We want to take pulsed-laser holography to the part. Our customers test turbine casings, gearboxes and bonded panels for hidden flaws, and those can't be carried to an optics lab. So I need a mobile holographic table that can be raised to the object, plus the instrument rack that goes with it. We'd build six a year. It's a premium instrument, so performance comes first. We're a small sheet-metal and machine shop: two fitters do all the assembly, and there's no money for hard tooling.

The beam axis has to come down to 850 mm above the floor or lower, and rise at least 450 mm from its lowest setting, all in under 40 seconds. The object stands 1.4 to 1.5 m in front of the table, and we want a patch at least 0.8 m across lit. Table and rack together must stay under 1000 kg for the van's tail lift, and each has to go through a 900 x 2100 mm doorway. Workshop floors fall up to 5 mm in a metre. Once parked, the table must be level and not wander.

The power rack already exists, so don't design that. It gives you three flash-lamp channels at 2.5 kV and cooling water at 2 bar. Everything together, power rack included, runs from 220 V and 3 kW. The lift mustn't sink when the mains fails, must stop if it comes down on somebody, and must never move by accident. The laser needs interlocks to IEC 60825-1, because people will open the housing. And I don't want the instrument rack going over: it should take a push at the top of a fifth of its own weight.

# The design

**What has to go up and down**

The optics set the load. I need a laser oscillator and two amplifiers, one for each lamp channel, plus the hologram recorder and camera, all on one flat surface about 1.35 m long. I put the optical plate at 250 kg, the lasers and covers at 100 kg, and the platform at 55 kg. With half the weight of the lifting arms, about 460 kg is lifted, or 4.5 kN.

The beam sits 210 mm above the platform: 30 mm of rubber mount, a 90 mm plate and 90 mm of post. With the beam at 850 mm, that leaves about 540 mm between the base's floor pan and the underside of the platform. A single-stage column with 450 mm of stroke would then keep only 90 mm of guide overlap under a table 1.3 m long, which is too little. I choose a scissor. One stage is enough: arms of 1260 mm between end pins, swinging from 4 to 33 degrees, rise 1260 x (sin 33 - sin 4) = 598 mm.

**Driving a nearly flat scissor**

The obvious drive is a screw lying in the base and pulling the lower rollers. At 4 degrees it would need 4.5 kN / tan 4 = 64 kN. A jack that leans up from the base to a cross yoke on the inner arms does better. At the bottom the table rises 4.3 mm for each millimetre of ram, so the jack needs 4.5 x 4.3 = 19.3 kN, and less higher up.

The jack's pins are only 553 mm apart when folded. A brake motor in line would add nearly 300 mm, so it lies beside the screw and drives it through two spur stages, 25 to 85 and 17 to 85 teeth, together 17 to 1. A 0.75 kW motor gives 5.1 N m. Through the gears at 94% that is 81 N m at the screw. A Tr 36 x 5 thread in bronze takes about 2.9 N m per kN, so the jack can push 28 kN against the 19.3 needed. At 1400 rpm the ram moves 6.9 mm/s. Against a hard stop the motor can briefly give half as much again, 42 kN at the screw.

The thread's lead angle is 2.7 degrees, which holds by itself only above a friction of 0.046. I don't rely on that. With no friction at all, the load turns the motor with 19,300 x 0.005 / 2π / 17 = 0.9 N m, and the spring-applied brake holds 8. An unloaded safety nut follows 2 mm below the lead nut and catches it if the thread wears through. With the mains off, a ratchet on the motor's fan-end hexagon winds the table down.

Pins are 30 mm, hardened, in PTFE-lined bushes that run dry. At the jack's eye the pressure is 19,300 / (30 x 40) = 16 MPa. The rollers run in slots with a rail above and below, so the platform can't lift off.

**Standing still on a workshop floor**

The table rolls on four castors with steel wheels, crowned so that they swivel easily. Castor brakes won't park it, because a braked wheel still swings round its 28 mm trail. Instead four screw feet take the wheels off the floor. The front two are on swinging outriggers and stand about 1.1 m apart. The rear two are bought levelling feet in posts under the rear deck.

With the centre of mass estimated 630 mm behind the base's front wall, each front foot carries 1.8 kN and each rear one 2.1 kN. The rear feet are rated at 7.8 kN. All four screw down at least 26 mm. A floor falling 5 mm in a metre along and across the table asks for about 12 mm at the worst foot, with all wheels clear.

**A flat plate that fits the weight limit**

A solid iron plate of 1354 x 632 x 90 mm would weigh 555 kg and take table and rack past a tonne. I have it sand cast with a 25 mm skin over ribs, at about 250 kg. Six a year justifies a pattern and nothing harder. The feet, top and edges are milled, the top is ground, and the holes are drilled in a jig. Four rubber mounts carry about 860 N each against a rating of 1400 N. The laser pulse is short, so I need no air suspension.

**Making two beam paths equal**

The object beam goes out 1.4 m and back, 3.82 m in all from the splitter to the film, and the reference must match it. Folding it only on the bench gives the length but not the direction, since it must reach the film through the front window. So it makes one fold of about a metre on the bench, runs through a black aluminium rod to a small mirror 0.67 m ahead of the film, and returns at about 18 degrees to the window's axis. The rod telescopes 100 mm either way, which matches objects from 1.32 to 1.51 m in front of the table. The object beam is 6.4 mm wide and leaves through an f -9 lens, so the patch grows by 6.4 / 9 = 0.71 mm per millimetre of distance.

Each laser head is a silvered brass tube between stainless ends. Four spigoted tie rods hold the ends in line so that the ruby and the lamp bear nothing. Each lamp has its own igniter on the bench, so the trailing cables carry 2.5 kV and never the 20 kV trigger pulse.

**Shop work and bought parts**

The base, platform and arms are mainly laser-cut plate, in S235 and S355, welded or pinned. The lugs that hold the lift's pins are reamed in line after welding. Shafts, screw, nuts and rollers are turned. The gear case and its cover are milled from solid aluminium. The hood, control box and rack trays are laser cut and folded. The pendant's case is the only printed piece. I buy the motor, inverter, bearings, rear and rack feet, safety edges, laser components and instruments.

**Cables, assembly and service**

Lamp cables, hoses and signal leads hang in loops from the housing's rear plate, with slack for the whole lift. The order is: base with castors and feet, floor pan, jack built on the bench, scissor, platform, optical plate, optics, rod, hood. The 250 kg plate is too heavy for two fitters to lift, so they need a hoist. The laser heads stand on dowels and come off at self-sealing couplings for a lamp change. Two chocks stored on the rear wall are laid in the lower tracks before anyone works underneath.

**Check against the brief**

- Beam height: met. Between the limit switches, which act 7 mm of ram before each hard stop, it runs from 750 to 1300 mm, a rise of 550. The feet add 26 mm at most.
- Lift time: met, 172 / 6.9 = 25 s.
- Lit patch: met, about 1.0 m with the object at 1.4 m. Object distance: met, 1.32 to 1.51 m against the 1.4 to 1.5 asked.
- Mass: met on estimate, 780 kg for the table and 106 for the rack, 886 of the 1000 allowed. To be weighed.
- Doorway: met. The table is 741 mm wide with its castors turned fully sideways and the outriggers swung round to its front. The rack is 860 mm wide over its feet and 1820 high, and its pendant cable loops about 40 mm above that.
- Floor: met for levelling, about 12 mm needed of the feet's 26. Holding still is to be tested.
- Supply: open until you confirm what the power rack draws. Lift and instruments take about 1.3 kW, leaving 1.7 for the power rack. If it needs more, its charging must be locked out while the lift runs.
- Power failure: met by the brake, which holds 8 N m against 0.9.
- Unintended movement: not shown yet. The buttons work only while held, and need both hands, but a direction relay that welds shut would keep the lift running. Before release the relays need a second, monitored channel. To be tested.
- Stopping on contact: unproven at the rims, missed at the rod and the scissor. Six safety edges stop the descent, which runs at up to 6.9 x 4.3 = 30 mm/s. Whether it stops within their give must be worked out from the delay of inverter and brake, then tested. The rod and its head reach up to 0.76 m ahead of the housing and need an edge of their own. Inside, the arms pass the side plates at 12 mm and the lower tracks at 2 and 6 mm. Bystanders must stand clear. Before release, a bellows all round, from platform to base, must keep hands out of the scissor. I haven't drawn it yet; it must open at the rear for the ratchet and the chocks, fold without pressing the safety edges, and may cost some travel at the bottom.
- Laser interlock: two channels through key, stop buttons, hood switch and door contact. To be tested.
- Rack push: met on its feet, missed while it rolls. A fifth of its weight is 208 N. With the castors turned inward the wheels stand 203 mm from the middle, so on them it tips at 1040 x 203 / 1820 = 116 N. Even wheels at the very edge of its 554 mm depth wouldn't be enough, and castors set far enough out would swing to 486 mm from the middle and catch in the doorway. So a frame of 8 mm plate on edge, welded under the plinth, carries four screw feet like the table's rear ones. They stand 390 mm from the middle at the sides and 410 at front and back, because the instruments draw the centre of mass about 13 mm forward. Screwed down 10 mm they take the wheels off the floor, and the rack tips at 1040 x 390 / 1830 = 222 N. With its feet wound up for rolling, it is pushed at waist height, but that miss stays open: does your push also apply on the move? If so, the rack needs anti-tip legs that fold in for doorways.
- Cost: not costed.

One more weak spot: with a rear foot screwed 26 mm down, a shove hard enough to slide it, about 1 kN, bends its stud at 1000 x 76 / 241 = 315 MPa. That is past yield for plain steel, about 235 MPa, so the studs are of class 8.8, which yields at 640. A foot that catches on an edge can meet more than twice that shove, so the table must still never be dragged on its feet.

design.py (build123d, millimetres) builds the pieces and their assembly, and ends with product, the parts list, where each made piece names the folder of its shop programs. Its other words: bodies: what moves as one, the first standing still; joins: how the copies of a body hold; joints: a tree, each at 0 in the pose drawn; stops: copies that meet at the end of a range; loops: pins that close a linkage; couples: gears, screws, belts and cables; cables: drawn only; order: each copy with the way it comes from, and how far; show: about six seconds of the product at work; along: threaded on before the wire is fixed; yearly: how many are made in a year; spec: the ratings, loads, sizes and flows of such a product; drives: what moves each axis; tools: tool points with their payload; tolerances: datums, sizes and fits that matter, by piece. Part 1 of 6:

FILE: design.py
"""Mobile holographic table: a pulsed-laser bench on a screw-driven scissor lift, with its instrument rack."""

import math
from collections import namedtuple
from functools import partial

from build123d import *


SIDES = (-1, 1)  # near, far
UP, DOWN, REAR, FRONT, FAR, NEAR = (0, 0, 1), (0, 0, -1), (1, 0, 0), (-1, 0, 0), (0, 1, 0), (0, -1, 0)
PITCH = {3: 0.5, 4: 0.7, 5: 0.8, 6: 1, 8: 1.25, 10: 1.5, 12: 1.75, 16: 2, 20: 2.5}  # ISO metric coarse
CLEAR = {3: 3.4, 4: 4.5, 5: 5.5, 6: 6.6, 8: 9, 10: 11, 12: 13.5}
RUN, PRESS, SEAT, SLIP = 0.06, 0.05, 0.01, 0.02  # on the diameter: running play, a bush's grip, a bearing's grip, a sliding seat's play

# Base
BASE_L = 1400  # its rear end
BASE_Y, BASE_LOW, BASE_TOP, WALL = 310, 80, 365, 6
INSIDE_Y = BASE_Y - WALL
NOTCH_Z, SKIRT_FRONT, SKIRT_REAR = 170, 175, 1157
DECK_Z, DECK_T, LEDGE = 176, 20, 56
DECK_TOP = DECK_Z + DECK_T
FRONT_T, FRONT_NOTCH_Z = 12, 315
PAN_Z, PAN_T, PAN_LIP, PAN_X, PAN_SHIM = 82, 5, 30, (180, 1152), 2
PAN_TOP = PAN_Z + PAN_T
PAN_SCREW_X, PAN_SCREW_Z = (199, 956), 100
BEAM_X, BEAM_Z, BEAM, BEAM_WALL = 305, 165, 100, 6
RAIL_W, RAIL_T, RAIL_X, EDGE_H = 12, 4, (5, 1436), 15
CLIP_X, CLIP_Z, CLIP_W = (24, 184, 347, 838, 1330), 343, 20
CHOCK_Y, CHOCK_Z, CHOCK_SCREW = (-70, 90), 320, 75  # stowed on the rear wall

# Castors
CASTOR_X, CASTOR_Y, TRAIL = (40, 1290), 272, 28  # the rear pair
WHEEL_D, WHEEL_W, WHEEL_DISH, WHEEL_CHAMFER, CROWN = 140, 46, 3, 4, 1.5
FORK_T, FORK_IN, THRUST_H = 8, 26, 11
FORK_TOP = DECK_Z - THRUST_H
FORK_UNDER = FORK_TOP - FORK_T
AXLE_D, KING_SPIGOT, KING_GROOVE_Z = 20, 24, DECK_TOP + 0.5
B6204, B6004, B32008, B30206 = (20, 47, 14), (20, 42, 12), (40, 68, 19), (30, 62, 17.25)  # bore, outside, width
HUB_SEAT = WHEEL_W / 2 - WHEEL_DISH - B6204[2]

# Outriggers
HINGE_X, HINGE_Y, HINGE_D, HINGE_L = -30, 283, 20, 120
KNUCKLE_D, KNUCKLE_H, KNUCKLE_BORE, LOCK_Z = 44, 104, HINGE_D + 0.2, DECK_TOP + 20
LUG_T = 15
HINGE_LUG_Z = DECK_TOP + HINGE_L - LUG_T - 0.2
GUSSET_Y, GUSSET_T, GUSSET_L = 245, 10, 45
LEG_L, LEG_T, LEG_ANGLES = 335, 15, (53, 59)
BOSS_D, BOSS_Z, BOSS_H = 40, 70, 36
FOOT_D, FOOT_H, DOME_D, DOME_TOP, STEM_D, STEM_TOP, STEM_SPIGOT = 150, 26, 56, 50, 20, 142, 16
FOOT_RECESS, FOOT_CLIP_Z, STEM_NUT_H = 8, 6.6, 10

# Rear feet: screwed down with the outriggers' feet, they lift all four castors off the floor
REAR_FOOT_X, REAR_FOOT_Y = 1360, 140  # within the base's outline, and clear of the swivelling wheels
FOOT_POST_Z, FOOT_POST_THREAD, FOOT_POST_BORE, REAR_NUT_H = 67, 32, 18, 8
FOOT_POST_SEAT, FOOT_POST_PLAY, FOOT_POST_SPIGOT = 30, 0.6, 6  # its hole in the rear deck, and the spigot's play and length there
FOOT_POST_L = DECK_Z - FOOT_POST_Z

# Scissor
ARM_L, ARM_H, ARM_T, ARM_TIP, ARM_TAPER = 1260, 106, 20, 28, 170
ANGLE, ANGLE_LOW, ANGLE_HIGH = 23.5, 4, 33  # as it stands; fully down, the platform stays 38 above the safety edges
PIVOT_X, PIVOT_Z = 28, 360
INNER_Y, OUTER_Y = 224, 272  # inboard faces of the arms
PIN_D, BUSH_D, FLANGE_T, SIDE_GAP, ARM_GAP = 30, 34, 2, 2.5, 4  # ISO 3547 bushes; the gaps inboard and outboard of an arm
PIN_END, KEEPER_T, KEEPER_AT, KEEPER_SCREW = 7.5, 4, 21, 18
SHAFT_D, CENTRE_D, CENTRE_BUSH_D, CENTRE_BUSH_L, SHAFT_END_D = 50, 40, 44, 26, 35
CAP_D, CAP_T, CAP_SCREW_R = 100, 10, 36
ROLLER_D, ROLLER_W, ROLLER_BORE, STUD_D, STUD_THREAD = 56, 21, 28, 25, 16
TRACK_T, TRACK_GAP, TRACK_RAIL, SLOT_W, SLOT_SHIFT = 20, 2, 12, ROLLER_D + 1, 0.45  # the play lies on the idle flank
YOKE_AT, YOKE_W, YOKE_T, YOKE_BOLT = 985, 100, 40, 30
ARM_BOLTS = (238, 306)  # they plug the holes for the eye bolts that sling the scissor
ARM_HOLE = (778, 25)
FINGER_GAP = 26  # ISO 13854
EYE_AT, EYE_W, EYE_R = (890, -45), 40, 30  # the ram's pin, along and across the inner arm
JACK_LUG_Y = EYE_W / 2 + 0.5


def polar(r, angle, centre=(0, 0)):
    return centre[0] + r * math.cos(math.radians(angle)), centre[1] + r * math.sin(math.radians(angle))


def on_arm(along, across, angle):
    """x and z of a point of the inner arm."""
    return polar(across, angle + 90, polar(along, angle, (PIVOT_X, PIVOT_Z)))


ROLLER_X, TOP_Z = on_arm(ARM_L, 0, ANGLE)
CENTRE_X, CENTRE_Z = on_arm(ARM_L / 2, 0, ANGLE)
ROLLED_IN, ROLLED_OUT = (round(on_arm(ARM_L, 0, angle)[0]) for angle in (ANGLE_HIGH, ANGLE_LOW))
LOWER_SLOT = [(x, PIVOT_Z + SLOT_SHIFT) for x in (ROLLED_IN - 3, ROLLED_OUT + FINGER_GAP)]
UPPER_SLOT = [(x, TOP_Z - SLOT_SHIFT) for x in (ROLLED_IN - 62, ROLLED_OUT + 1)]
CHOCK_L = math.floor(LOWER_SLOT[1][0] - ROLLER_X)

# Jack: all measured along its axis from the tail pin
TAIL = (400, 185)
EYE = on_arm(*EYE_AT, ANGLE)
JACK_L, JACK_SHORT, JACK_LONG = (math.dist(TAIL, on_arm(*EYE_AT, angle)) for angle in (ANGLE, ANGLE_LOW, ANGLE_HIGH))
JACK_ANGLE = math.degrees(math.atan2(EYE[1] - TAIL[1], EYE[0] - TAIL[0]))
CASE_S, CASE_FLOOR, COVER_S, COVER_END = 45, 75, 125, 147
GASKET_T, SPIGOT_SINK, MOTOR_SCREW_SINK, COPPER_T = 0.5, 4.5, 8, 1  # the motor's spigot squeezes an O-ring 76 x 2 by 25%
CASE_END = COVER_S - GASKET_T
EAR_T, EAR_SCREW = 15, 48
FAST_M, FAST_PINION, FAST_WHEEL, SLOW_M, SLOW_PINION, SLOW_WHEEL, BACKLASH = 1.5, 25, 85, 2, 17, 85, 0.1
FAST_S, FAST_W, SLOW_S, SLOW_W, PINION_HUB_D, PINION_L = 106, 15, 82, 22, 32, 30
FAST_CENTRES, SLOW_CENTRES = FAST_M * (FAST_PINION + FAST_WHEEL) / 2, SLOW_M * (SLOW_PINION + SLOW_WHEEL) / 2
MOTOR_AT, MOTOR_SHAFT_D, PINION_W, LAY_TEETH_S = (140, 0), 19, FAST_W + 2, SLOW_S - 2  # IEC 80
LAY_ANGLE = math.degrees(math.acos((SLOW_CENTRES**2 + MOTOR_AT[0] ** 2 - FAST_CENTRES**2) / (2 * SLOW_CENTRES * MOTOR_AT[0])))
LAY_AT = polar(SLOW_CENTRES, LAY_ANGLE)
CASE_ROOMS = (((0, 0), 180), (LAY_AT, 136), (MOTOR_AT, 56))
CASE_RIM = ((0, 0, 104), (*MOTOR_AT, 62), (*LAY_AT, 82))
CASE_SCREWS = [*(polar(97, a) for a in (100, 150, 200, 250, 305)), polar(75, 80, LAY_AT)]
CASE_BOLTS = [polar(52, 280, MOTOR_AT), polar(52, 0, MOTOR_AT), polar(79, 5, LAY_AT)]  # round the motor, which hides the cover, they come from the case's back
CASE_DOWELS, DOWEL_POSITION = [polar(97, 175), polar(75, 45, LAY_AT)], 0.035  # the zone in which each lies, in case and cover alike
MOTOR_SCREWS = [polar(50, a, MOTOR_AT) for a in (45, 135, 225, 315)]  # IEC 80 B14
GUIDE_SCREWS, GUIDE_DOWELS = [polar(53, a) for a in (45, 135, 225, 315)], [polar(48, a) for a in (90, 270)]
OIL_PLUGS, OIL_PLUG_S = (125, 270), 90  # for a dip wire, and the drain
FILLER_AT, FILLER_KNEE, FILLER_NECK, FILLER_WINGS = polar(80, 155), 16, 36, 44  # it stays above the 0.7 l of oil over the jack's whole swing
THRUST_S = CASE_FLOOR - 14
CUP_W, CUP_SHIM, WAVE_H = 14.5, 0.5, 2  # the shim sets the screw's end play; a wave washer takes up the lay shaft's
CUP_S = COVER_S + CUP_W
SHAFT_SEAL, SHAFT_SEAL_S = (40, 47, 4), CUP_S + 1
SHAFT_SEAL_END = SHAFT_SEAL_S + SHAFT_SEAL[2]
COLLAR_D, COLLAR_S, COLLAR_END = 46, SLOW_S + SLOW_W, CUP_S - B32008[2]
SLOW_KEY, FAST_KEY = (8, 7, 20), (6, 6, 14)  # DIN 6885 A
SLOW_KEY_S, FAST_KEY_S = 91, FAST_S + FAST_W / 2 + 1
SCREW_D, SCREW_ROOT, LEAD, GROOVE_W, THREAD_S, SCREW_END = 36, 30, 5, 1.75, 153, 413  # Tr 36 x 5, with the profile of ISO 2904
THREAD_CHAMFER = 3.2
NUT_D, NUT_L, NUT_SOCKET, NUT_BORE, NUT_SCREW_Z, NUT_SCREW_SINK = 63.4, 54, 20, 31, 9, 2.2
NUT_SCREWS = (45, 135, 225, 315)
SAFETY_D, SAFETY_L, WEAR_GAP = 56, 23, 2  # the gap closes as the lead nut wears
SAFETY_PINS = [polar((SAFETY_D + SCREW_D + 1) / 4, a) for a in (90, 270)]
NUT_LOW = COVER_END + SAFETY_L + WEAR_GAP
RAM_D, RAM_BORE, RAM_DEPTH, RAM_SPIGOT, RAM_EYE_L, RAM_PIN_D, RAM_PIN_IN, RAM_STUB_D, RAM_STUB_L = 50, 38, 196, 48, 65, 8, 14, 20, 28
RAM_L = round(JACK_SHORT - RAM_EYE_L - NUT_LOW - NUT_L, 1)
NUT_S = JACK_L - RAM_EYE_L - RAM_L - NUT_L
GUIDE_D, GUIDE_BORE, GUIDE_FLANGE_W, GUIDE_FLANGE_T, GLAND_L, GLAND_SCREW_IN = 76, 64, 112, 10, 45, 15
GUIDE_L = round(NUT_LOW - COVER_END + JACK_LONG - JACK_SHORT + NUT_L + NUT_SOCKET + GLAND_L + 0.05, 1)
GREASE_S, SIGHT_S = (round(NUT_S - COVER_END + z) for z in (NUT_L / 2, -WEAR_GAP / 2))  # with the table at the height of the service chocks
SWITCH_L, SWITCH_SUNK, SWITCH_EARLY = 50, 0.4, 7  # each limit switch sees the lead nut 7 before the jack's own stop
SWITCH_S = (GUIDE_L - GLAND_L - SWITCH_EARLY, NUT_LOW - COVER_END + SWITCH_EARLY)

# Lift electrics, in a closed box on the floor pan
BOX_AT, BOX, BOX_T, LID_LIP, LID_PLAY, LID_RISE, LID_SCREW_Y = 982, (296, 480, 156), 1.5, 20, 0.2, 3.5, (-160, 160)
BOX_FLOOR, LID_TOP = PAN_TOP + BOX_T, PAN_TOP + BOX[2] + LID_RISE
LID_SCREW_Z = LID_TOP - 13
BOX_ENTRIES = {"earth": (1, -215, 205), "mains": (1, -170, 205), "edges": (1, -30, 205), "station": (1, 50, 205), "link": (1, 120, 205),
               "top": (-1, -55, 125), "bottom": (-1, -20, 125), "motor": (-1, 30, 125)}  # rear or front wall, y, z
INVERTER_AT, SUPPLY_AT, STARTER_AT, LIFT_BOARD_AT = (922, -165), (907, 120), (1068, -150), (1055, 130)
INVERTER, SUPPLY, STARTER = (130, 100, 130), (100, 82, 30), (80, 110, 85)
FOOT_TAB = 8  # a unit's screws stand so far beyond its case
LIFT_BOARD, TIMING_BOARD, BOARD_T, BOARD_HOLE_IN, STANDOFF_H = (120, 90), (230, 130), 1.6, 6, 10
LIFT_PLUGS = {name: (x, y) for y, row in ((-37, {"inverter": -42, "edges": -22, "contactor": 13, "station": 34}), (37, {"supply": -45, "top": -32, "bottom": -14, "link": 26})) for name, x in row.items()}
TIMING_PLUGS = {"timing panel": (-55, -55), "trigger": (20, -57), "key": (52, -57), "stop": (80, -57), "recorder panel": (-60, 55), "pendant": (14, 57), "outputs": (41, 55), "link": (70, 57), "supply": (92, 57),
                "relay": (76, 6), "door": (84, -12)}
INLET_Y, INLET_Z, EARTH_AT = BOX_ENTRIES["mains"][1], 240, (1068, -222)
LIFT_BREAKER_Y = -100  # on the base's rear wall, at hand with the table down
LINK_Y, STATION_Y, EDGES_Y = BASE_SOCKET_Y = [BOX_ENTRIES[name][1] for name in ("link", "station", "edges")]
BASE_EARTHS, BUTTON_HOLE, SOCKET_HOLE = ((-215, 240), (-215, 300)), 22.5, 20.5
TOOTH_T, END_TOOTH_T, TAG_T = 0.6, 0.8, 0.8  # serrated washers bite through the paint

# Platform
PLATFORM_X, PLATFORM_LOW, PLATFORM_TOP, TABLE_T, TABLE_END = (-22, 1297), 837, 925, 10, 1322
TABLE_Z = PLATFORM_TOP - TABLE_T
TRIP_H, TRIP_X = 12, 75  # safety edges lie flush in the platform's rim, from behind the pivot on
TRIP_Z = PLATFORM_LOW + TRIP_H
MOUNTS = [(x, side * 260) for x in (110, 1190) for side in SIDES]
MOUNT_D, MOUNT_H, MOUNT_SINK = 50, 30, 18

# Optical unit
HOUSING_X, HOUSING_Y, HOUSING_LOW, SEAM_Z, CREASE_Z, HOUSING_TOP, ROOF_Y = (-40, 1338), 318, 887, 1044, 1180, 1295, 295
SKIN_T, SKIN_R, END_T = 2, 3, 12
BENCH_X, BENCH_Y = (HOUSING_X[0] + END_T, HOUSING_X[1] - END_T), HOUSING_Y - SKIN_T
BENCH_Z, BENCH_H, BENCH_SKIN = PLATFORM_TOP + MOUNT_H, 90, 25
BENCH_TOP = BENCH_Z + BENCH_H
RIB_X, RIB_Y, RIB_T, DRAFT = (-6, 110, 380, 650, 920, 1190, 1304), (-294, -98, 98, 294), 13, 5
HOLD_DOWNS = [(x, side * 265) for x in (300, 1080) for side in SIDES]  # for machining
END_SCREW_Y, EDGE_SCREW_Z = (-270, -100, 130, 295), BENCH_TOP - BENCH_SKIN / 2
SKIRT_SCREW_X, SKIRT_SCREW_Z, HOOD_SCREW_Z, ROOF_SCREW_Y = (420, 880), (905, 1005), 1100, (-200, 200)
WING_Z = 1017
LAP_W, LAP_H, LAP_GAP, FOAM_T, FOAM_H = 10, 20, 2, 3, 10  # a strip inside each long edge of the hood, with a foam tape that the hood squeezes by a third
LAP_L, LAP_X, LAP_Y, LAP_SCREWS = BENCH_X[1] - BENCH_X[0] - 1, sum(BENCH_X) / 2, BENCH_Y - LAP_GAP - LAP_W / 2, range(-600, 601, 300)
BEAM_H = 90
AXIS_Z = BENCH_TOP + BEAM_H
OSC_Y, AMP_Y, ROD_Y, WINDOW_Y = -60, 200, 50, -178
BEAM_OFF = 12  # the reference beam runs beside the rod's axis, so that it clears the head on its way back
REFERENCE_Y = ROD_Y - BEAM_OFF
SHIELD_Y, SHIELD_T = (-30, 280), 15
SHIELD_X = HOUSING_X[0] - SHIELD_T
SHIELD_SCREWS = ((-5, 1253), (95, 1253), (20, 915), (230, 915))
GRIP_D, GRIP_L, GRIP_H, BOW_BEND = 8, 84, 30, 1.5
SHIELD_GRIPS, ROOF_GRIP = ((-10, 1042), (88, 942)), (-12, 15)
TAB_W, TAB_H, TAB_OUT, TAB_GRIP = 160, 45, 6, 27  # the hood's rear tab, which carries its second grip
WINDOW_D, WINDOW_T, GLASS_D, WINDOW_SCREW_R = 104, 14, 76, 45
GLASS_T, WINDOW_SEAL = 4, 1.6
PORT_AT, PORT_H, LAMP_AT = (-262, AXIS_Z), 18, (-185, 1250)
PORT_BORE, SPREADER_Z = 12, 11  # the object beam leaves here, beside the window
REAR_Z, LAMP_SOCKET_Y, WATER_Y, SIGNAL_Y, VIDEO_Y = 1080, (-280, -10, 140), (60, 270), -170, -125
HOUSING_EARTHS, BENCH_EARTH = ((-215, 930), (215, 930)), (1270, -225)  # to the base, to the power rack, to the sockets' earth contacts
STATION_AT, STATION = (0, 1180), (400, 68, 55)  # 765 to 1365 above the floor
STATION_BUTTONS = (-170, 125, 170)  # enable, up, down: more than 260 apart, so that they take both hands, ISO 13851

# Laser bench: x, y and the way that each post faces
POST_T, POST_W, FOOT_T, FOOT_SCREW, TUBE_FOOT_SCREW = 15, 72, 12, 45, 42
OPTIC_D, OPTIC_T, OPTIC_SEAT, HOLDER_D, HOLDER_T, STACK_H = 25, 6, 5, 62, 8, 2.6
OPTIC_REACH = POST_T + STACK_H + HOLDER_T + OPTIC_T - OPTIC_SEAT
AIM_SCREWS, AIM_PITCH = ((-18, 18), (-18, -18), (18, -18)), 0.25  # each draws a holder against a spring stack: 7 mrad a turn, 0.5 degrees each way
SPLITTER_X, OBJECT_MIRROR_Y, DELAY_X = 440, -240, (40, 1035)  # the fold makes the reference beam 3820 long, as is the object beam with the object 1470 ahead
OBJECT_SLANT = math.degrees(math.atan2(OBJECT_MIRROR_Y - PORT_AT[0], SPLITTER_X - HOUSING_X[0] + SPREADER_Z))
DELAY_SLANT = math.degrees(math.atan2(AMP_Y - REFERENCE_Y, DELAY_X[1] - DELAY_X[0]))
GLASSES = {  # in the beam's order
    "End mirror": [(490, OSC_Y, 0)],
    "Mode stop": [(975, OSC_Y, 0)],  # a Fresnel number of 1.8 in the oscillator
    "Etalon": [(1010, OSC_Y, 180)],
    "Focusing lens": [(1072, OSC_Y, 180)],  # f 100, 100 before the pinhole
    "Pinhole": [(1178, OSC_Y, 0)],
    "Mirror": [(1240, OSC_Y, 135), (1240, AMP_Y, 225), (SPLITTER_X, OBJECT_MIRROR_Y, 135 + OBJECT_SLANT / 2)],  # the last aims the object beam at its spreader
    "Collimator": [(1168, AMP_Y, 0)],  # f 400, 400 behind the pinhole: a clean beam of 6.4 in the amplifiers
    "Beam splitter": [(*polar(OPTIC_T / 2, 225, (SPLITTER_X, AMP_Y)), 315)],  # reflects the object beam; set aside so that the reference beam clears its holder
    "Delay mirror": [(DELAY_X[0], AMP_Y, -DELAY_SLANT / 2), (DELAY_X[1], REFERENCE_Y, 180 - DELAY_SLANT / 2)],
    "Reference filter": [(280, REFERENCE_Y, 0)],  # leaves the reference 7 times as bright as a grey object's light
}
OPTICS_AT = [p for row in GLASSES.values() for p in row]
TUBE_D, TUBE_NECK, RING_D, RING_BORE, RING_SCREWS, RING_PITCH, RING_SCREW_L = 44.5, 30, 64, 48, (90, 210, 330), 0.5, 12
ALIGNMENT_X, POCKELS_X, CAMERA_X = 130, 518, 150
TUBE_POSTS = [(x, y, 0) for y, row in ((OSC_Y, (200, 350, 540, 580)), (WINDOW_Y, (220, 310))) for x in row]  # two for each of them
ROD_POSTS, ROD_POST_W, ROD_FOOT_SCREW = ((20, ROD_Y, 0), (130, ROD_Y, 0)), 78, 50
PUMPS = ((790, OSC_Y), (950, AMP_Y), (620, AMP_Y))  # oscillator, two amplifiers
PUMP_IN, PUMP_END_T, PUMP_W, PUMP_FOOT_SCREW, PUMP_D, PUMP_BORE, PUMP_RECESS, PUMP_LEAD = 80, 20, 76, 45, 60, 48, 7, 1.5
CRYSTAL_D, CRYSTAL_GAP, NIPPLE_X, SEAL_PLATE_T, SEAL_SCREW = 8, 20, 62, 5, 17
PUMP_Z, LAMP_GLASS, LAMP_HALF, LAMP_CAP_D = BEAM_H - CRYSTAL_GAP / 2, 125, 140, 16  # the arc and the ruby, 150 long, lie within the water
PUMP_ENDS = [(x + side * PUMP_IN, y, 90 - 90 * side) for x, y in PUMPS for side in SIDES]
PUMP_DOWELS = [polar(PUMP_END_T / 2, angle, (x, y)) for x, y, angle in PUMP_ENDS]  # a head is lifted off to change its lamp, and goes back in line
PUMP_SLOT, PUMP_SLOT_W, PUMP_SLOT_H = [PUMP_END_T / 2 + side * 2 for side in SIDES], 6 + RUN, 13  # the dowels hold a head across the beam, and leave its length to the tie rods
TIE_D, TIE_SPIGOT, TIE_SEAT, TIE_OFF = 12, 10, 5, 28  # four spigoted rods hold a head's ends in line, so that ruby and lamp bear nothing
TIES = [(i * TIE_OFF, j * TIE_OFF) for i in SIDES for j in SIDES]
RECORDER_AT, RECORDER, SHUTTER_AT, SHUTTER = (55, WINDOW_Y), (110, 110, 150), (616, OSC_Y), (20, 50, 115)
FILM_D, FILM_T = 60, 2
IGNITERS, IGNITER, IGNITER_POLE = [(x, y) for (x, _), y in zip(PUMPS, (-215, 105, 105))], (70, 50, 50), (45, 15, 35)
HOOD_SWITCH_AT, HOOD_SWITCH, TONGUE_Z, TONGUE_SCREW = (790, 280), (30, 40, 60), 1140, 9

# Rod and head
ROD_D, ROD_WALL, ROD_X = 57, 3, (-340, 150)
SLEEVE_D, SLEEVE_X, SLEEVE_L, SLEEVE_SOCKET = 63, -457, 167, 50
SLIDE_D, SLIDE_L, SLIDE_TRAVEL, KEY_X, CLAMP_X = 50, 390, 100, -400, -435
HEAD_X, HEAD_T, HEAD_W, HEAD_H, ROOF_T, SOLE_T = -579, 12, 70, 124, 4, 10
KEY_SLOT_W, KEY_SLOT_Z = 6.2, [KEY_X - HEAD_X + side * (SLIDE_TRAVEL - 0.1) for side in SIDES]
HEAD_SCREW, PAN_REACH, PAN_ANGLE, PAN_PIN = 20, 105, -9, 6
GIMBAL_T, GIMBAL_W, GIMBAL_BORE, GIMBAL_LOCK = 15, 56, 44, 44
CELL_D, CELL_T, CELL_AXIS = 36, 16, 6

# Rack, in its own frame: x across its front, y into it
RACK_AT, RACK_ANGLE, RACK_W, RACK_D, RACK_H = (742, -1158), -55, 600, 554, 1820
PLINTH_Z, PLINTH_TOP, CAP_Z, PLINTH_T, RACK_CAP_T = 128, 233, 1749, 3, 2
UPRIGHT, UPRIGHT_T, UPRIGHT_Z = 40, 5, (136, 1814)
BAY = (CAP_Z - PLINTH_TOP) / 6
PANEL_W, PANEL_T, PANEL_SCREW_X, PANEL_SCREW_IN = 556, 3, 267, 16
HANDLE_D, HANDLE_L, HANDLE_H, HANDLE_X = 10, 196, 35, 244
SKIN_SCREW_IN, SKIN_SCREW_Z = 23, (330, 940, 1652)
SHELF_T, SHELF_LIP, SHELF_Z = 1.5, 20, (420, 1256, 1530)  # the heavy supply stands low
SHELF_W, SHELF_D = RACK_W - 2 * (PLINTH_T + UPRIGHT_T), 534
SHELF_UNIT_AT, TIMING_BOARD_AT, RELAY_AT, RELAY = (420, 330), (200, 200), (440, 170), (70, 75, 115)
WAY_X, WAY_Y, WAY_D = (280, 400, 490), 485, 40  # grommets for signals, mains and the rest
CASTOR_IN = 38  # with the wheels turned inward it tips at 11 degrees
RACK_FOOT_X, RACK_FOOT_Y = 390, 410  # from the rack's middle: more than a fifth of its height
FRAME_Y, FRAME_T, FRAME_H = (140, 400), 8, 50  # the crossbars clear the swivelling wheels
RACK_CASTORS = ((CASTOR_IN, CASTOR_IN, 200), (RACK_W - CASTOR_IN, CASTOR_IN, 335), (CASTOR_IN, RACK_D - CASTOR_IN, 90), (RACK_W - CASTOR_IN, RACK_D - CASTOR_IN, 90))
SCOPE_X, SCOPE, SCOPE_FEET = 306, (322, 190, 400), [(x, y) for x in (-130, 130) for y in (60, 340)]
SCOPE_KNOBS, SCREEN_AT = ((-121, 129), (-121, 58), (127, 129), (118, 55)), (-13, 102)
PLATE_AT, PLATE_SCREW, BREAKER_AT, BREAKER = (424, 1785), 61, (132, 180), (28, 52, 50)
THUMBWHEELS, THUMBWHEEL = ((355, 1436), (355, 1395), (355, 1354)), (50, 24, 45)
PHASE_METER_AT, PHASE_METER, CHARGE_METER_AT, CHARGE_METER = (478, 1411), (90, 84, 45), (361, 1193), (105, 42, 45)
PHASE_FRONT, PHASE_SILL, CHARGE_FRONT, TICK_W, TICK_DEPTH, GRATICULE = 9, 16, 6, 0.5, 0.3, 8
KNOBS = ((275, 1428), (228, 1366), (275, 1366), (457, 1334), (219, 1100), (453, 1100), (453, 1039))
LEDS = ((179, 1428), (214, 1428), (82, 1398), (179, 1335), (331, 1330), (361, 1330), (400, 1330), (411, 1416), (484, 1281), (123, 1216), (226, 1165), (458, 1165), (121, 1034))
TOGGLES = ((104, 1428), (104, 1398), (104, 1366), (104, 1335), (180, 1398), (180, 1366), (158, 1335), (357, 1310), (104, 1281), (158, 1281), (134, 1153), (274, 1140), (274, 1103), (367, 1131))
KEYS = ((145, 1034), (249, 1034), (365, 1034), (491, 1064), (491, 1042), (491, 1020))
BNCS = [(x, 1281) for x in (209, 253, 279, 323, 349, 381, 411, 434, 516)]
RACK_SOCKETS, RACK_INLET, RACK_EARTH = [(x, 180) for x in (340, 400, 460, 280)], (520, 180), (570, 205)  # signal, link, trigger and door interlock, in the plinth's back
RACK_STOP_AT, KEY_SWITCH_AT, RESET_AT = (250, 1400), (250, 1330), (320, 1400)  # on the side that faces the table
PENDANT_AT, PENDANT, PENDANT_WALL, HOOK_AT, HOOK_L = (585, 1562), (78, 92, 36), 3, (585, 1588), 42
CAP_HOLE, GLAND_HOLE, RELIEF_L = (490, 70), 16.5, 75
PENDANT_TOGGLES, PENDANT_KEYS = ((-13, 20), (13, 20)), ((0, -11), (0, -26))

# Ends of the loom, on the floor behind the rack, where the power rack, the monitor and the mains are plugged in
PLUG_D = 38
LAMP_PLUGS, HOSE_PLUGS = ((1900, -520), (1950, -400), (2000, -340)), ((1980, -460), (2050, -290))
MAINS_PLUGS, TRIGGER_PLUG, SENSOR_AT = ((1900, -620), (2050, -700)), (2040, -570), (1500, -620)
VIDEO_PLUG, VIDEO_PLUG_D, EARTH_LUG, EARTH_LUG_D = (2070, -520), 14, (2060, -235), 8


def sketch(points, radius=0, corners=None):
    """A polygon; radius rounds the numbered corners, or all of them."""
    with BuildSketch() as outline:
        with BuildLine():
            Polyline(*points, close=True)
        make_face()
        if radius:
            fillet([outline.vertices().sort_by_distance((*points[k], 0))[0] for k in corners or range(len(points))], radius)
    return outline.sketch


def oblong(x0, x1, y0, y1, radius=0):
    return sketch([(x0, y0), (x1, y0), (x1, y1), (x0, y1)], radius)


def belt(*circles):
    """The outline of a belt round circles (x, y, radius), given anticlockwise."""
    pairs = list(zip(circles, circles[1:] + circles[:1]))
    out = [math.degrees(math.atan2(b[1] - a[1], b[0] - a[0]) - math.acos((a[2] - b[2]) / math.dist(a[:2], b[:2]))) for a, b in pairs]
    with BuildSketch() as outline:
        with BuildLine():
            for k, (a, b) in enumerate(pairs):
                CenterArc(a[:2], a[2], out[k - 1], (out[k] - out[k - 1]) % 360)
                Line(polar(a[2], out[k], a), polar(b[2], out[k], b))
        make_face()
    return outline.sketch


def turned(outside, inside=((0, None),), start=0, lead=0.5):
    """Half the section of a turned piece, from (diameter, end) steps outside and inside; each outer corner has a lead-in chamfer."""

    def steps(rows):
        ends = [outside[-1][1] if end is None else end for _, end in rows]
        return [Vector(d / 2, z) for (d, _), a, b in zip(rows, [start, *ends], ends) for z in (a, b)]

    ring, points = steps(outside) + steps(inside)[::-1], []
    for before, corner, after in zip(ring[-1:] + ring, ring, ring[1:] + ring[:1]):
        a, b = corner - before, after - corner
        if corner.X and a.cross(b).Z > 0 and min(a.length, b.length) > 2.5 * lead:
            points += [corner - a.normalized() * lead, corner + b.normalized() * lead]
        else:
            points.append(corner)
    return Plane.XZ * sketch([(p.X, p.Y) for p in points])


def folded(points, thickness, radius):
    """The section of a bent sheet whose outside runs anticlockwise through the points."""
    ways = [(Vector(b) - Vector(a)).normalized() for a, b in zip(points, points[1:])]
    normals = [Vector(-w.Y, w.X) for w in (ways[0], *ways, ways[-1])]
    inner = [Vector(p) + (m + n) * (thickness / (1 + m.dot(n))) for p, m, n in zip(points, normals, normals[1:])]
    with BuildSketch() as section:
        add(sketch([*points, *((p.X, p.Y) for p in inner[::-1])]))
        for row, r in ((points, radius + thickness), (inner, radius)):
            fillet([section.vertices().sort_by_distance(Vector(p))[0] for p in row[1:-1]], r)
    return section.sketch


def channel(width, height, thickness):
    return folded([(-width / 2, height), (-width / 2, 0), (width / 2, 0), (width / 2, height)], thickness, 1.25 * thickness)


def teeth(module, count):
    """A spur gear of 20 degrees, with a tooth on +x."""
    pitch = module * count / 2
    base, root, tip = pitch * math.cos(math.radians(20)), pitch - 1.25 * module, pitch + module
    involute = lambda r: math.degrees(math.tan(math.acos(base / r)) - math.acos(base / r))
    half = lambda r: 90 / count - math.degrees(BACKLASH / 2 / pitch) + involute(pitch) - involute(max(r, base))
    radii = [root + (tip - root) * k / 5 for k in range(6)]
    with BuildLine() as tooth:
        for side in SIDES:
            Spline(*[polar(r, side * half(r)) for r in radii])
        CenterArc((0, 0), tip, -half(tip), 2 * half(tip))
        CenterArc((0, 0), root, half(root), 360 / count - 2 * half(root))
    return Face(Wire([edge.rotate(Axis.Z, 360 * k / count) for k in range(count) for edge in tooth.edges()]))


def thread_turn(floor, mouth):
    """One turn of a trapezoidal groove between two radii; it starts on +x at z = 0."""
    wide = GROOVE_W / 2 + abs(mouth - floor) * math.tan(math.radians(15))
    section = Plane.XZ * sketch([(floor, -GROOVE_W / 2), (mouth, -wide), (mouth, wide), (floor, GROOVE_W / 2)])
    return Solid.sweep(section.face(), Wire([Edge.make_helix(LEAD, LEAD, floor)]), is_frenet=True)


def rod(points, d, length, way=UP, mode=Mode.ADD):
    """Round stock from each point along the way."""
    with Locations(*[Plane(p, z_dir=way) for p in points]):
        Cylinder(d / 2, length, align=(Align.CENTER, Align.CENTER, Align.MIN), mode=mode)


def drill(points, d, depth, way=UP):
    rod(points, d, depth, way, Mode.SUBTRACT)


def tap(points, d, depth, way=UP):
    """A blind tapped hole: its core is drilled three pitches deeper."""
    drill(points, d, depth, way)
    drill(points, d - PITCH[d], depth + 3 * PITCH[d], way)


def countersink(points, d, depth, way=UP, sunk=0):
    """A through hole for an ISO 10642 screw, whose head lies so far under the face."""
    drill(points, CLEAR[d], depth, way)
    with Locations(*[Plane(p, z_dir=way) for p in points]):
        Cone(1.12 * d + sunk, d / 2, 0.62 * d + sunk, align=(Align.CENTER, Align.CENTER, Align.MIN), mode=Mode.SUBTRACT)


def block(x0, x1, y0, y1, z0, z1, mode=Mode.ADD):
    with Locations(((x0 + x1) / 2, (y0 + y1) / 2, (z0 + z1) / 2)):
        Box(abs(x1 - x0), abs(y1 - y0), abs(z1 - z0), mode=mode)


def groove(root, z, width):
    revolve(Plane.XZ * oblong(root / 2, root, z, z + width), Axis.Z, mode=Mode.SUBTRACT)


def keyway(bore, key, z0, z1):
    """DIN 6885 with a D10 width, in a hub, toward +x."""
    half = (key[0] + RUN) / 2
    block(0, keyway_top(bore, key), -half, half, z0, z1, Mode.SUBTRACT)


def keyway_top(bore, key):
    return bore / 2 + key[1] / 2 - 0.2


def key_floor(shaft, key):
    return shaft / 2 - key[1] / 2 - 0.5


def key_plane(shaft, key, z):
    return Plane((key_floor(shaft, key), 0, z), x_dir=UP, z_dir=REAR)


def key_outline(key):
    return belt((key[0] / 2 - key[2] / 2, 0, key[0] / 2), (key[2] / 2 - key[0] / 2, 0, key[0] / 2))


def at(origin, z=UP, x=None):
    return Location(Plane(origin, x_dir=x, z_dir=z))


def foot_screws(centre, size):
    return [(centre[0] + side * (size[0] / 2 + FOOT_TAB), centre[1]) for side in SIDES]


def board_holes(size, centre=(0, 0)):
    return [(centre[0] + i * (size[0] / 2 - BOARD_HOLE_IN), centre[1] + j * (size[1] / 2 - BOARD_HOLE_IN)) for i in (-1, 0, 1) for j in SIDES]


def post_screws(posts, spread, ahead):
    """Where the two screws of each post stand on the bench."""
    return [polar(side * spread, angle + 90, polar(ahead, angle, (x, y))) for x, y, angle in posts for side in SIDES]


POST_SCREWS = [
    *post_screws(OPTICS_AT, FOOT_SCREW, POST_T / 2 - OPTIC_REACH), *post_screws(TUBE_POSTS, TUBE_FOOT_SCREW, -POST_T / 2),
    *post_screws(ROD_POSTS, ROD_FOOT_SCREW, -POST_T / 2), *post_screws(PUMP_ENDS, PUMP_FOOT_SCREW, PUMP_END_T / 2),
]
BENCH_UNIT_SCREWS = [p for unit in ((RECORDER_AT, RECORDER), (HOOD_SWITCH_AT, HOOD_SWITCH), (SHUTTER_AT, SHUTTER), *((centre, IGNITER) for centre in IGNITERS)) for p in foot_screws(*unit)]
LAP_HOLES = [(LAP_X + x, side * LAP_Y) for side in SIDES for x in LAP_SCREWS]
PAN_UNIT_SCREWS = foot_screws(INVERTER_AT, INVERTER) + foot_screws(SUPPLY_AT, SUPPLY) + foot_screws(STARTER_AT, STARTER)


# ---- Base


def make_base_side():
    with BuildPart() as side:
        extrude(sketch([(0, NOTCH_Z), (SKIRT_FRONT, NOTCH_Z), (SKIRT_FRONT, BASE_LOW), (SKIRT_REAR, BASE_LOW), (SKIRT_REAR, NOTCH_Z), (BASE_L, NOTCH_Z), (BASE_L, BASE_TOP), (0, BASE_TOP)], 3), WALL)
        drill([(x, PAN_SCREW_Z) for x in PAN_SCREW_X], CLEAR[5], WALL)
        drill([(x, CLIP_Z) for x in CLIP_X], CLEAR[6], WALL)
    return side.part


def make_base_front():
    with BuildPart() as front:
        extrude(oblong(-INSIDE_Y, INSIDE_Y, DECK_TOP, BASE_TOP), FRONT_T)
        for side in SIDES:  # the pivot lugs stand in these notches
            block(side * (INNER_Y - SIDE_GAP - LUG_T), side * (INNER_Y + ARM_T + ARM_GAP + LUG_T), FRONT_NOTCH_Z, BASE_TOP, 0, FRONT_T, Mode.SUBTRACT)
    return front.part


def make_base_rear():
    with BuildPart() as rear:
        extrude(oblong(-INSIDE_Y, INSIDE_Y, DECK_TOP, BASE_TOP), WALL)
        drill([(y, INLET_Z) for y in (INLET_Y, *BASE_SOCKET_Y)], SOCKET_HOLE, WALL)
        drill([(LIFT_BREAKER_Y, INLET_Z)], BUTTON_HOLE, WALL)
        drill([(y, CHOCK_Z) for y in CHOCK_Y], 6, WALL)
        drill(BASE_EARTHS, 5, WALL)
    return rear.part


def make_front_deck():
    with BuildPart() as deck:
        extrude(sketch([(-LEDGE, -INSIDE_Y), (SKIRT_FRONT, -INSIDE_Y), (SKIRT_FRONT, INSIDE_Y), (-LEDGE, INSIDE_Y)], 15, (0, 3)), DECK_T)
        drill([(CASTOR_X[0], side * CASTOR_Y) for side in SIDES], BUSH_D, DECK_T)
        drill([(HINGE_X, side * HINGE_Y) for side in SIDES], 16, DECK_T)
    return deck.part


def make_rear_deck():
    with BuildPart() as deck:
        extrude(oblong(SKIRT_REAR, BASE_L, -INSIDE_Y, INSIDE_Y), DECK_T)
        drill([(CASTOR_X[1], side * CASTOR_Y) for side in SIDES], BUSH_D, DECK_T)
        drill([(REAR_FOOT_X, side * REAR_FOOT_Y) for side in SIDES], FOOT_POST_SEAT, DECK_T)
    return deck.part


def make_jack_beam():
    with BuildPart() as beam:
        with BuildSketch():
            RectangleRounded(BEAM, BEAM, 2 * BEAM_WALL)
            RectangleRounded(BEAM - 2 * BEAM_WALL, BEAM - 2 * BEAM_WALL, BEAM_WALL, mode=Mode.SUBTRACT)
        extrude(amount=INSIDE_Y, both=True)
        drill([(0, -BEAM / 2, 0)], 6, BEAM_WALL, FAR)  # vent
    return beam.part


def pin_holes(centre, angle):
    """A lug's bore, and the keeper's two screws toward the angle."""
    drill([centre], PIN_D, LUG_T)
    drill([polar(side * KEEPER_SCREW, angle + 90, polar(KEEPER_AT, angle, centre)) for side in SIDES], 6, LUG_T)


def make_front_lug(toe, low):
    top, back = PIVOT_Z + ARM_TIP, PIVOT_X + 34
    with BuildPart() as lug:
        extrude(sketch([(0, FRONT_NOTCH_Z), (FRONT_T, FRONT_NOTCH_Z), (FRONT_T, low), (toe, low), (back, 320), (back, top), (0, top)], ARM_TIP - 2, (6,)), LUG_T)
        pin_holes((PIVOT_X, PIVOT_Z), 0)
    return lug.part


def make_pivot_lug():  # ends above the king pin
    return make_front_lug(FRONT_T + 15, 240)


def make_pivot_gusset():  # leads the jack's pull, 9 kN a side, into the deck
    return make_front_lug(140, DECK_TOP)


def make_tail_lug():
    root, nose, top, low = BEAM_X + BEAM / 2, TAIL[0] + ARM_TIP, TAIL[1] + ARM_TIP, BEAM_Z - BEAM / 2 + 12
    with BuildPart() as lug:
        extrude(sketch([(root, low), (root + 30, low), (nose, TAIL[1] - 22), (nose, top), (root, top)], 24, (2, 3)), LUG_T)
        pin_holes(TAIL, 180)
    return lug.part


TRACK_X = [x + side * (ROLLER_D / 2 + 16) for (x, _), side in zip(LOWER_SLOT, SIDES)]
TRACK_TIES = [(x, 295) for x in (1100, 1220, 1340)]  # they hold it for milling


def make_lower_track():
    top, low, wall = PIVOT_Z + ROLLER_D / 2 + TRACK_RAIL, PIVOT_Z - 45, BASE_L - WALL
    with BuildPart() as track:
        extrude(sketch([(TRACK_X[0], low), (SKIRT_REAR + 10, DECK_TOP), (1240, DECK_TOP), (1240, 260), (wall, 260), (wall, low), (TRACK_X[1], low), (TRACK_X[1], top), (TRACK_X[0], top)], 10, (3, 6, 7, 8)), TRACK_T)
        extrude(belt(*[(*end, SLOT_W / 2) for end in LOWER_SLOT]), TRACK_T, mode=Mode.SUBTRACT)
        drill(TRACK_TIES, CLEAR[6], TRACK_T)
    return track.part


def make_service_chock():  # laid in a lower track behind the roller, it props the raised table
    half = ROLLER_D / 2
    with BuildPart() as chock:
        extrude(sketch([(half / 2, -half), (CHOCK_L + half, -half), (CHOCK_L + half, half), (half / 2, half)], half - 0.5, (1, 2)), TRACK_T)
        drill([(0, 0)], ROLLER_D, TRACK_T)
        drill([(CHOCK_SCREW, 0)], CLEAR[6], TRACK_T)
    return chock.part


def make_floor_pan():
    with BuildPart() as pan:
        extrude(Plane.YZ.offset(PAN_X[0]) * channel(2 * (INSIDE_Y - PAN_SHIM), PAN_LIP, PAN_T), PAN_X[1] - PAN_X[0], dir=REAR)
        drill([(x, -INSIDE_Y, PAN_SCREW_Z - PAN_Z) for x in PAN_SCREW_X], 5, 2 * INSIDE_Y, FAR)
        drill([*PAN_UNIT_SCREWS, EARTH_AT], 5, PAN_T)
        drill(board_holes(LIFT_BOARD, LIFT_BOARD_AT), CLEAR[3], PAN_T)
    return pan.part


def make_control_box():
    local = lambda points: [(x - BOX_AT, y) for x, y in points]
    with BuildPart() as box:
        tray(*BOX, BOX_T)
        drill(local([*PAN_UNIT_SCREWS, EARTH_AT]), CLEAR[5], BOX_T)
        drill(local(board_holes(LIFT_BOARD, LIFT_BOARD_AT)), CLEAR[3], BOX_T)
        for end, y, z in BOX_ENTRIES.values():
            drill([(end * BOX[0] / 2, y, z - PAN_TOP)], GLAND_HOLE, BOX_T, (-end, 0, 0))
        drill([(-BOX[0], y, LID_SCREW_Z - PAN_TOP) for y in LID_SCREW_Y], 3.3, 2 * BOX[0], REAR)
    return box.part


def make_box_lid():  # laps the box all round, and so sheds water
    over = 2 * (BOX_T + LID_PLAY)
    with BuildPart() as lid:
        tray(BOX[0] + over, BOX[1] + over, LID_LIP, BOX_T)
        drill([(-BOX[0], y, LID_TOP - LID_SCREW_Z) for y in LID_SCREW_Y], CLEAR[4], 2 * BOX[0], REAR)
    return lid.part


def make_guard_rail():  # carries a safety edge
    with BuildPart() as rail:
        extrude(oblong(*RAIL_X, -RAIL_W / 2, RAIL_W / 2), RAIL_T)
    return rail.part


def make_rail_clip():
    with BuildPart() as clip:
        extrude(oblong(-CLIP_W / 2, CLIP_W / 2, -CLIP_W / 2, BASE_TOP + RAIL_T - CLIP_Z), RAIL_T)
        drill([(0, 0)], 6, RAIL_T)
    return clip.part


# ---- Castors


def make_fork_top():
    with BuildPart() as top:
        extrude(oblong(-40, TRAIL + 25, -FORK_IN - FORK_T, FORK_IN + FORK_T, 3), FORK_T)
        drill([(0, 0)], KING_SPIGOT, FORK_T)
    return top.part


def make_fork_cheek():
    with BuildPart() as cheek:
        extrude(sketch([(-36, FORK_UNDER), (-36, FORK_UNDER - 12), (TRAIL - 24, 116), (TRAIL - 24, WHEEL_D / 2 - 24), (TRAIL + 24, WHEEL_D / 2 - 24), (TRAIL + 24, FORK_UNDER)], 23, (3, 4)), FORK_T)
        drill([(TRAIL, WHEEL_D / 2)], AXLE_D, FORK_T)
        drill([(TRAIL, 120)], 14, FORK_T)
    return cheek.part


def make_king_pin():
    with BuildPart() as pin:
        revolve(turned([(KING_SPIGOT - 0.2, FORK_TOP), (PIN_D + SEAT, FORK_TOP + 4), (PIN_D - RUN, KING_GROOVE_Z + 7)], start=FORK_UNDER), Axis.Z)
        groove(28.6, KING_GROOVE_Z, 1.6)  # DIN 471
    return pin.part

def make_wheel():  # crowned, so that it swivels on a point
    half, shoulder = WHEEL_W / 2, WHEEL_D / 2 - CROWN
    with BuildPart() as wheel:
        with BuildSketch(Plane.XZ):
            with BuildLine():
                tread = ThreePointArc((shoulder, WHEEL_CHAMFER - half), (WHEEL_D / 2, 0), (shoulder, half - WHEEL_CHAMFER))
                Polyline(tread @ 1, (shoulder - WHEEL_CHAMFER, half), (0, half), (0, -half), (shoulder - WHEEL_CHAMFER, -half), tread @ 0)
            make_face()
        revolve(axis=Axis.Z)
        revolve(turned([(2 * WHEEL_D, half)], [(116, WHEEL_DISH - half), (B6204[1] - SEAT, -HUB_SEAT), (41, HUB_SEAT), (B6204[1] - SEAT, half - WHEEL_DISH), (116, half)], start=-half, lead=1), Axis.Z, mode=Mode.INTERSECT)
    return wheel.part


def make_wheel_axle():
    with BuildPart() as axle:
        grip = 2 * (FORK_IN + FORK_T)
        revolve(turned([(30, 0), (AXLE_D - 0.03, grip - 1), (16, grip + 22)], start=-5), Axis.Z)
        groove(13, grip - 1, 3)
    return axle.part


def make_spacer(length):
    with BuildPart() as spacer:
        revolve(turned([(27, length)], [(AXLE_D + 0.2, None)]), Axis.Z)
    return spacer.part


def make_hub_spacer():
    return make_spacer(2 * HUB_SEAT)


def make_side_spacer():
    return make_spacer(FORK_IN - HUB_SEAT - B6204[2])


# ---- Outriggers


def make_hinge_lug():
    with BuildPart() as lug:
        extrude(sketch([(-LEDGE, GUSSET_Y - HINGE_Y), (0, GUSSET_Y - HINGE_Y), (0, INSIDE_Y - HINGE_Y + 3), (-LEDGE, INSIDE_Y - HINGE_Y + 3)], 20, (3,)), LUG_T)
        drill([(HINGE_X, 0)], HINGE_D, LUG_T)
    return lug.part


def make_hinge_gusset():
    with BuildPart() as gusset:
        extrude(oblong(-GUSSET_L, 0, DECK_TOP, HINGE_LUG_Z), GUSSET_T)
        drill([(HINGE_X, LOCK_Z)], 8, GUSSET_T)  # its lever clamps the knuckle wherever the leg stands
    return gusset.part


def make_knuckle():
    with BuildPart() as knuckle:
        revolve(turned([(KNUCKLE_D, KNUCKLE_H)], [(KNUCKLE_BORE, None)]), Axis.Z)
    return knuckle.part


def make_leg():
    root, tip = KNUCKLE_D / 2, LEG_L - BOSS_D / 2
    with BuildPart() as leg:
        extrude(sketch([(root, 228), (tip, BOSS_Z + 2), (tip, BOSS_Z + BOSS_H - 2), (root, 297)]), LEG_T)
    return leg.part


def make_foot_boss():
    with BuildPart() as boss:
        revolve(turned([(BOSS_D, BOSS_H)], [(STEM_D, None)]), Axis.Z)
    return boss.part


def make_foot_stem():
    with BuildPart() as stem:
        revolve(Plane.XZ * sketch([(0, 3), (STEM_SPIGOT / 2 - 1, 3), (STEM_SPIGOT / 2, 4), (STEM_SPIGOT / 2, FOOT_H), (DOME_D / 2, FOOT_H), (DOME_D / 2, FOOT_H + 5), (16, DOME_TOP), (STEM_D / 2, DOME_TOP),
                                   (STEM_D / 2, STEM_TOP - 1.5), (STEM_D / 2 - 1.5, STEM_TOP), (0, STEM_TOP)]), Axis.Z)
        groove(15.2, FOOT_CLIP_Z, 1.1)  # DIN 471
        groove(16.5, DOME_TOP, 5)
        drill([(0, -DOME_D, FOOT_H + 12)], 10, 2 * DOME_D, FAR)  # for a tommy bar
    return stem.part


def make_foot():  # stays still on the floor while its stem turns
    with BuildPart() as foot:
        revolve(Plane.XZ * sketch([(0, 0), (FOOT_D / 2 - 3, 0), (FOOT_D / 2, 3), (FOOT_D / 2, FOOT_H - 3), (DOME_D / 2 + 4, FOOT_H), (0, FOOT_H)], 8, (3,)), Axis.Z)
        drill([(0, 0)], STEM_SPIGOT + 0.2, FOOT_H)
        drill([(0, 0)], 32, FOOT_RECESS)
    return foot.part


# ---- Rear feet


def make_foot_post():  # tapped M16 for a levelling foot, whose stud runs free above the thread
    with BuildPart() as post:
        revolve(turned([(BOSS_D, FOOT_POST_L), (FOOT_POST_SEAT - FOOT_POST_PLAY, FOOT_POST_L + FOOT_POST_SPIGOT)], [(LEVELLING_FOOT_M, None)]), Axis.Z)
        drill([(0, 0, FOOT_POST_THREAD)], FOOT_POST_BORE, FOOT_POST_L)
    return post.part


# ---- Scissor


def arm_outline(hand):
    """The edge that faces the other arm runs straight; the one that faces base or platform is tapered."""
    half = [(-ARM_TIP, -22), (ARM_TAPER, -ARM_H / 2), (ARM_L - 22, -ARM_H / 2), (ARM_L + ARM_TIP, -14)]
    return sketch([(x, hand * y) for x, y in half + [(ARM_L - x, -y) for x, y in half]][::hand], 15)


def make_inner_arm():
    with BuildPart() as arm:
        extrude(arm_outline(1), ARM_T)
        drill([(0, 0)], BUSH_D, ARM_T)
        drill([(ARM_L / 2, 0)], CENTRE_BUSH_D, ARM_T)
        drill([(ARM_L, 0)], STUD_THREAD, ARM_T)
        drill([(YOKE_AT + side * YOKE_BOLT, 0) for side in SIDES], CLEAR[12], ARM_T)
        drill([ARM_HOLE], 22, ARM_T)
    return arm.part


CAP_SCREWS = [polar(CAP_SCREW_R, angle) for angle in (45, 135, 225, 315)]


def make_outer_arm():
    with BuildPart() as arm:
        extrude(arm_outline(-1), ARM_T)
        drill([(0, 0)], BUSH_D, ARM_T)
        drill([(ARM_L / 2, 0)], SHAFT_END_D, ARM_T)
        drill([(ARM_L, 0)], STUD_THREAD, ARM_T)
        drill([(ARM_L / 2 + x, y) for x, y in CAP_SCREWS], 6, ARM_T)
        drill([(x, 0) for x in ARM_BOLTS], 10, ARM_T)
    return arm.part


def make_yoke():
    with BuildPart() as yoke:
        Box(YOKE_W, YOKE_T, 2 * INNER_Y)
        for end in SIDES:
            tap([(side * YOKE_BOLT, 0, end * INNER_Y) for side in SIDES], 12, 29, (0, 0, -end))
    return yoke.part


def make_yoke_lug():
    face, under, nose, low = YOKE_AT - YOKE_W / 2, -YOKE_T / 2, EYE_AT[0] - EYE_R, EYE_AT[1] - EYE_R
    with BuildPart() as lug:
        extrude(sketch([(nose, low), (face - 10, low), (YOKE_AT + 20, under - 8), (YOKE_AT + 20, under), (face, under), (face, -under - 6), (face - 30, -under - 6), (nose, EYE_AT[1] + 18)], 26, (0, 7)), LUG_T)
        pin_holes(EYE_AT, 0)
    return lug.part


SPACER_Y = INNER_Y - FLANGE_T + CENTRE_BUSH_L + 0.5


def make_centre_shaft():
    end, collar = OUTER_Y + ARM_T - 1, INNER_Y - SIDE_GAP
    with BuildPart() as shaft:
        revolve(turned([(SHAFT_END_D - 0.04, -SPACER_Y), (CENTRE_D - RUN, -collar), (SHAFT_D, collar), (CENTRE_D - RUN, SPACER_Y), (SHAFT_END_D - 0.04, end)], start=-end), Axis.Z)
        for side in SIDES:
            tap([(0, 0, side * end)], 12, 23, (0, 0, -side))
    return shaft.part


def make_centre_spacer():
    with BuildPart() as spacer:
        revolve(turned([(60, OUTER_Y - SPACER_Y)], [(SHAFT_END_D + 0.2, None)]), Axis.Z)
    return spacer.part


def make_centre_cap():
    with BuildPart() as cap:
        revolve(turned([(CAP_D, CAP_T)], lead=1.5), Axis.Z)
        countersink([(0, 0, CAP_T)], 12, CAP_T, DOWN)
        countersink([(x, y, CAP_T) for x, y in CAP_SCREWS], 6, CAP_T, DOWN)
    return cap.part


def make_pin(grip):
    with BuildPart() as pin:
        revolve(turned([(PIN_D - RUN, PIN_END)], start=-grip, lead=1), Axis.Z)
        groove(2 * (KEEPER_AT - 10), 0, KEEPER_T + 0.2)
    return pin.part


def make_pivot_pin():
    grip = BASE_Y - OUTER_Y + SIDE_GAP + LUG_T
    with BuildPart() as pin:
        add(make_pin(grip))
        tap([(0, 0, -grip)], 12, 14)  # for a puller
    return pin.part


def make_jack_pin():
    return make_pin(2 * (JACK_LUG_Y + LUG_T))


def make_keeper():
    with BuildPart() as keeper:
        extrude(oblong(KEEPER_AT - 9.8, KEEPER_AT + 10, -KEEPER_SCREW - 9, KEEPER_SCREW + 9, 3), KEEPER_T)
        drill([(KEEPER_AT, side * KEEPER_SCREW) for side in SIDES], CLEAR[6], KEEPER_T)
    return keeper.part


def make_roller():
    with BuildPart() as roller:
        revolve(turned([(ROLLER_D, ROLLER_W)], [(ROLLER_BORE, None)]), Axis.Z)
    return roller.part


def make_roller_stud():
    journal = ROLLER_W + 0.6
    with BuildPart() as stud:
        revolve(turned([(STUD_THREAD, 0), (STUD_D - RUN, journal), (36, journal + 3)], start=1 - ARM_T), Axis.Z)
        groove(13, -3, 3)
        drill([(side * 7, 0, journal + 3) for side in SIDES], 5, 6, DOWN)  # for a pin spanner
    return stud.part


# ---- Jack


def make_tail_eye():
    ear, neck = CASE_S - EAR_T, EYE_R + 2
    with BuildPart() as eye:
        with BuildSketch():
            add(sketch([(-EYE_R, -neck), (ear, -neck), (ear, -EAR_SCREW - 13), (CASE_S, -EAR_SCREW - 13), (CASE_S, EAR_SCREW + 13), (ear, EAR_SCREW + 13), (ear, neck), (-EYE_R, neck)], EYE_R, (0, 7)))
            fillet(vertices().filter_by(lambda v: abs(v.X - ear) < 0.1 and abs(v.Y) < neck + 1), 7)
        extrude(amount=EYE_W)
        drill([(0, 0)], BUSH_D, EYE_W)
        drill([(CASE_S, side * EAR_SCREW, EYE_W / 2) for side in SIDES], CLEAR[10], EAR_T, FRONT)
    return eye.part


def make_gear_case():
    with BuildPart() as case:
        extrude(Plane.XY.offset(CASE_S) * belt(*CASE_RIM), CASE_END - CASE_S)
        for centre, d in CASE_ROOMS:
            drill([(*centre, CASE_FLOOR)], d, CASE_END - CASE_FLOOR)
        drill([(0, 0, THRUST_S)], B30206[1] - SEAT, CASE_FLOOR - THRUST_S)
        drill([(0, 0, THRUST_S)], 54, 3, DOWN)
        drill([(*LAY_AT, CASE_FLOOR)], B6004[1] - SEAT, B6004[2], DOWN)
        drill([(*LAY_AT, CASE_FLOOR)], 34, B6004[2] + 2, DOWN)
        tap([(*p, CASE_END) for p in CASE_SCREWS], 6, 16, DOWN)
        drill([(*p, CASE_S) for p in CASE_BOLTS], CLEAR[8], CASE_END - CASE_S)
        drill([(*p, CASE_END) for p in CASE_DOWELS], 6 - SEAT, 14, DOWN)
        tap([(0, side * EAR_SCREW, CASE_S) for side in SIDES], 10, 19)
        for angle in OIL_PLUGS:
            drill([(0, 0, OIL_PLUG_S)], 12, CASE_RIM[0][2], (*polar(1, angle), 0))  # M12 x 1.5
    return case.part


def make_case_gasket():
    with BuildPart() as gasket:
        extrude(belt(*CASE_RIM), GASKET_T)
        for centre, d in CASE_ROOMS:
            drill([centre], d, GASKET_T)
        drill(CASE_SCREWS + CASE_DOWELS, CLEAR[6], GASKET_T)
        drill(CASE_BOLTS, CLEAR[8], GASKET_T)
    return gasket.part


def make_gear_cover():
    thick = COVER_END - COVER_S
    with BuildPart() as cover:
        extrude(Plane.XY.offset(COVER_S) * belt(*CASE_RIM), thick)
        drill([(0, 0, COVER_S)], B32008[1] + SLIP, CUP_W + CUP_SHIM)
        drill([(0, 0, COVER_S)], 54, CUP_W + 2)
        drill([(0, 0, COVER_S)], SHAFT_SEAL[1], SHAFT_SEAL_END - COVER_S)
        drill([(0, 0, COVER_S)], 44, thick)
        drill([(*LAY_AT, COVER_S)], B6004[1] + SLIP, B6004[2] + WAVE_H)
        drill([(*MOTOR_AT, COVER_S)], 46, thick)
        drill([(*MOTOR_AT, COVER_END)], 80, SPIGOT_SINK, DOWN)  # IEC 80 B14 spigot
        drill([(*p, COVER_S) for p in CASE_SCREWS + MOTOR_SCREWS], CLEAR[6], thick)
        drill([(*p, COVER_S) for p in MOTOR_SCREWS], 11, MOTOR_SCREW_SINK)
        drill([(*p, COVER_S) for p in CASE_DOWELS], 6 + SLIP, thick)
        drill([(*p, COVER_S) for p in GUIDE_SCREWS + CASE_BOLTS], 8, thick)
        drill([(*FILLER_AT, COVER_S)], 12, thick)  # M12 x 1.5
        drill([(*p, COVER_S) for p in GUIDE_DOWELS], 6 - SEAT, thick)
    return cover.part


def make_slow_wheel():
    hub = THRUST_S + B30206[2]
    with BuildPart() as wheel:
        extrude(Plane.XY.offset(SLOW_S) * teeth(SLOW_M, SLOW_WHEEL), SLOW_W)
        rod([(0, 0, hub)], 42, SLOW_S - hub)
        drill([(0, 0, hub)], B30206[0], COLLAR_S - hub)
        keyway(B30206[0], SLOW_KEY, hub, COLLAR_S)
    return wheel.part


def make_fast_wheel():
    with BuildPart() as wheel:
        extrude(Plane.XY.offset(FAST_S) * teeth(FAST_M, FAST_WHEEL), FAST_W + 1)
        drill([(0, 0, FAST_S)], B6004[0], FAST_W + 1)
        keyway(B6004[0], FAST_KEY, FAST_S, FAST_S + FAST_W + 1)
    return wheel.part
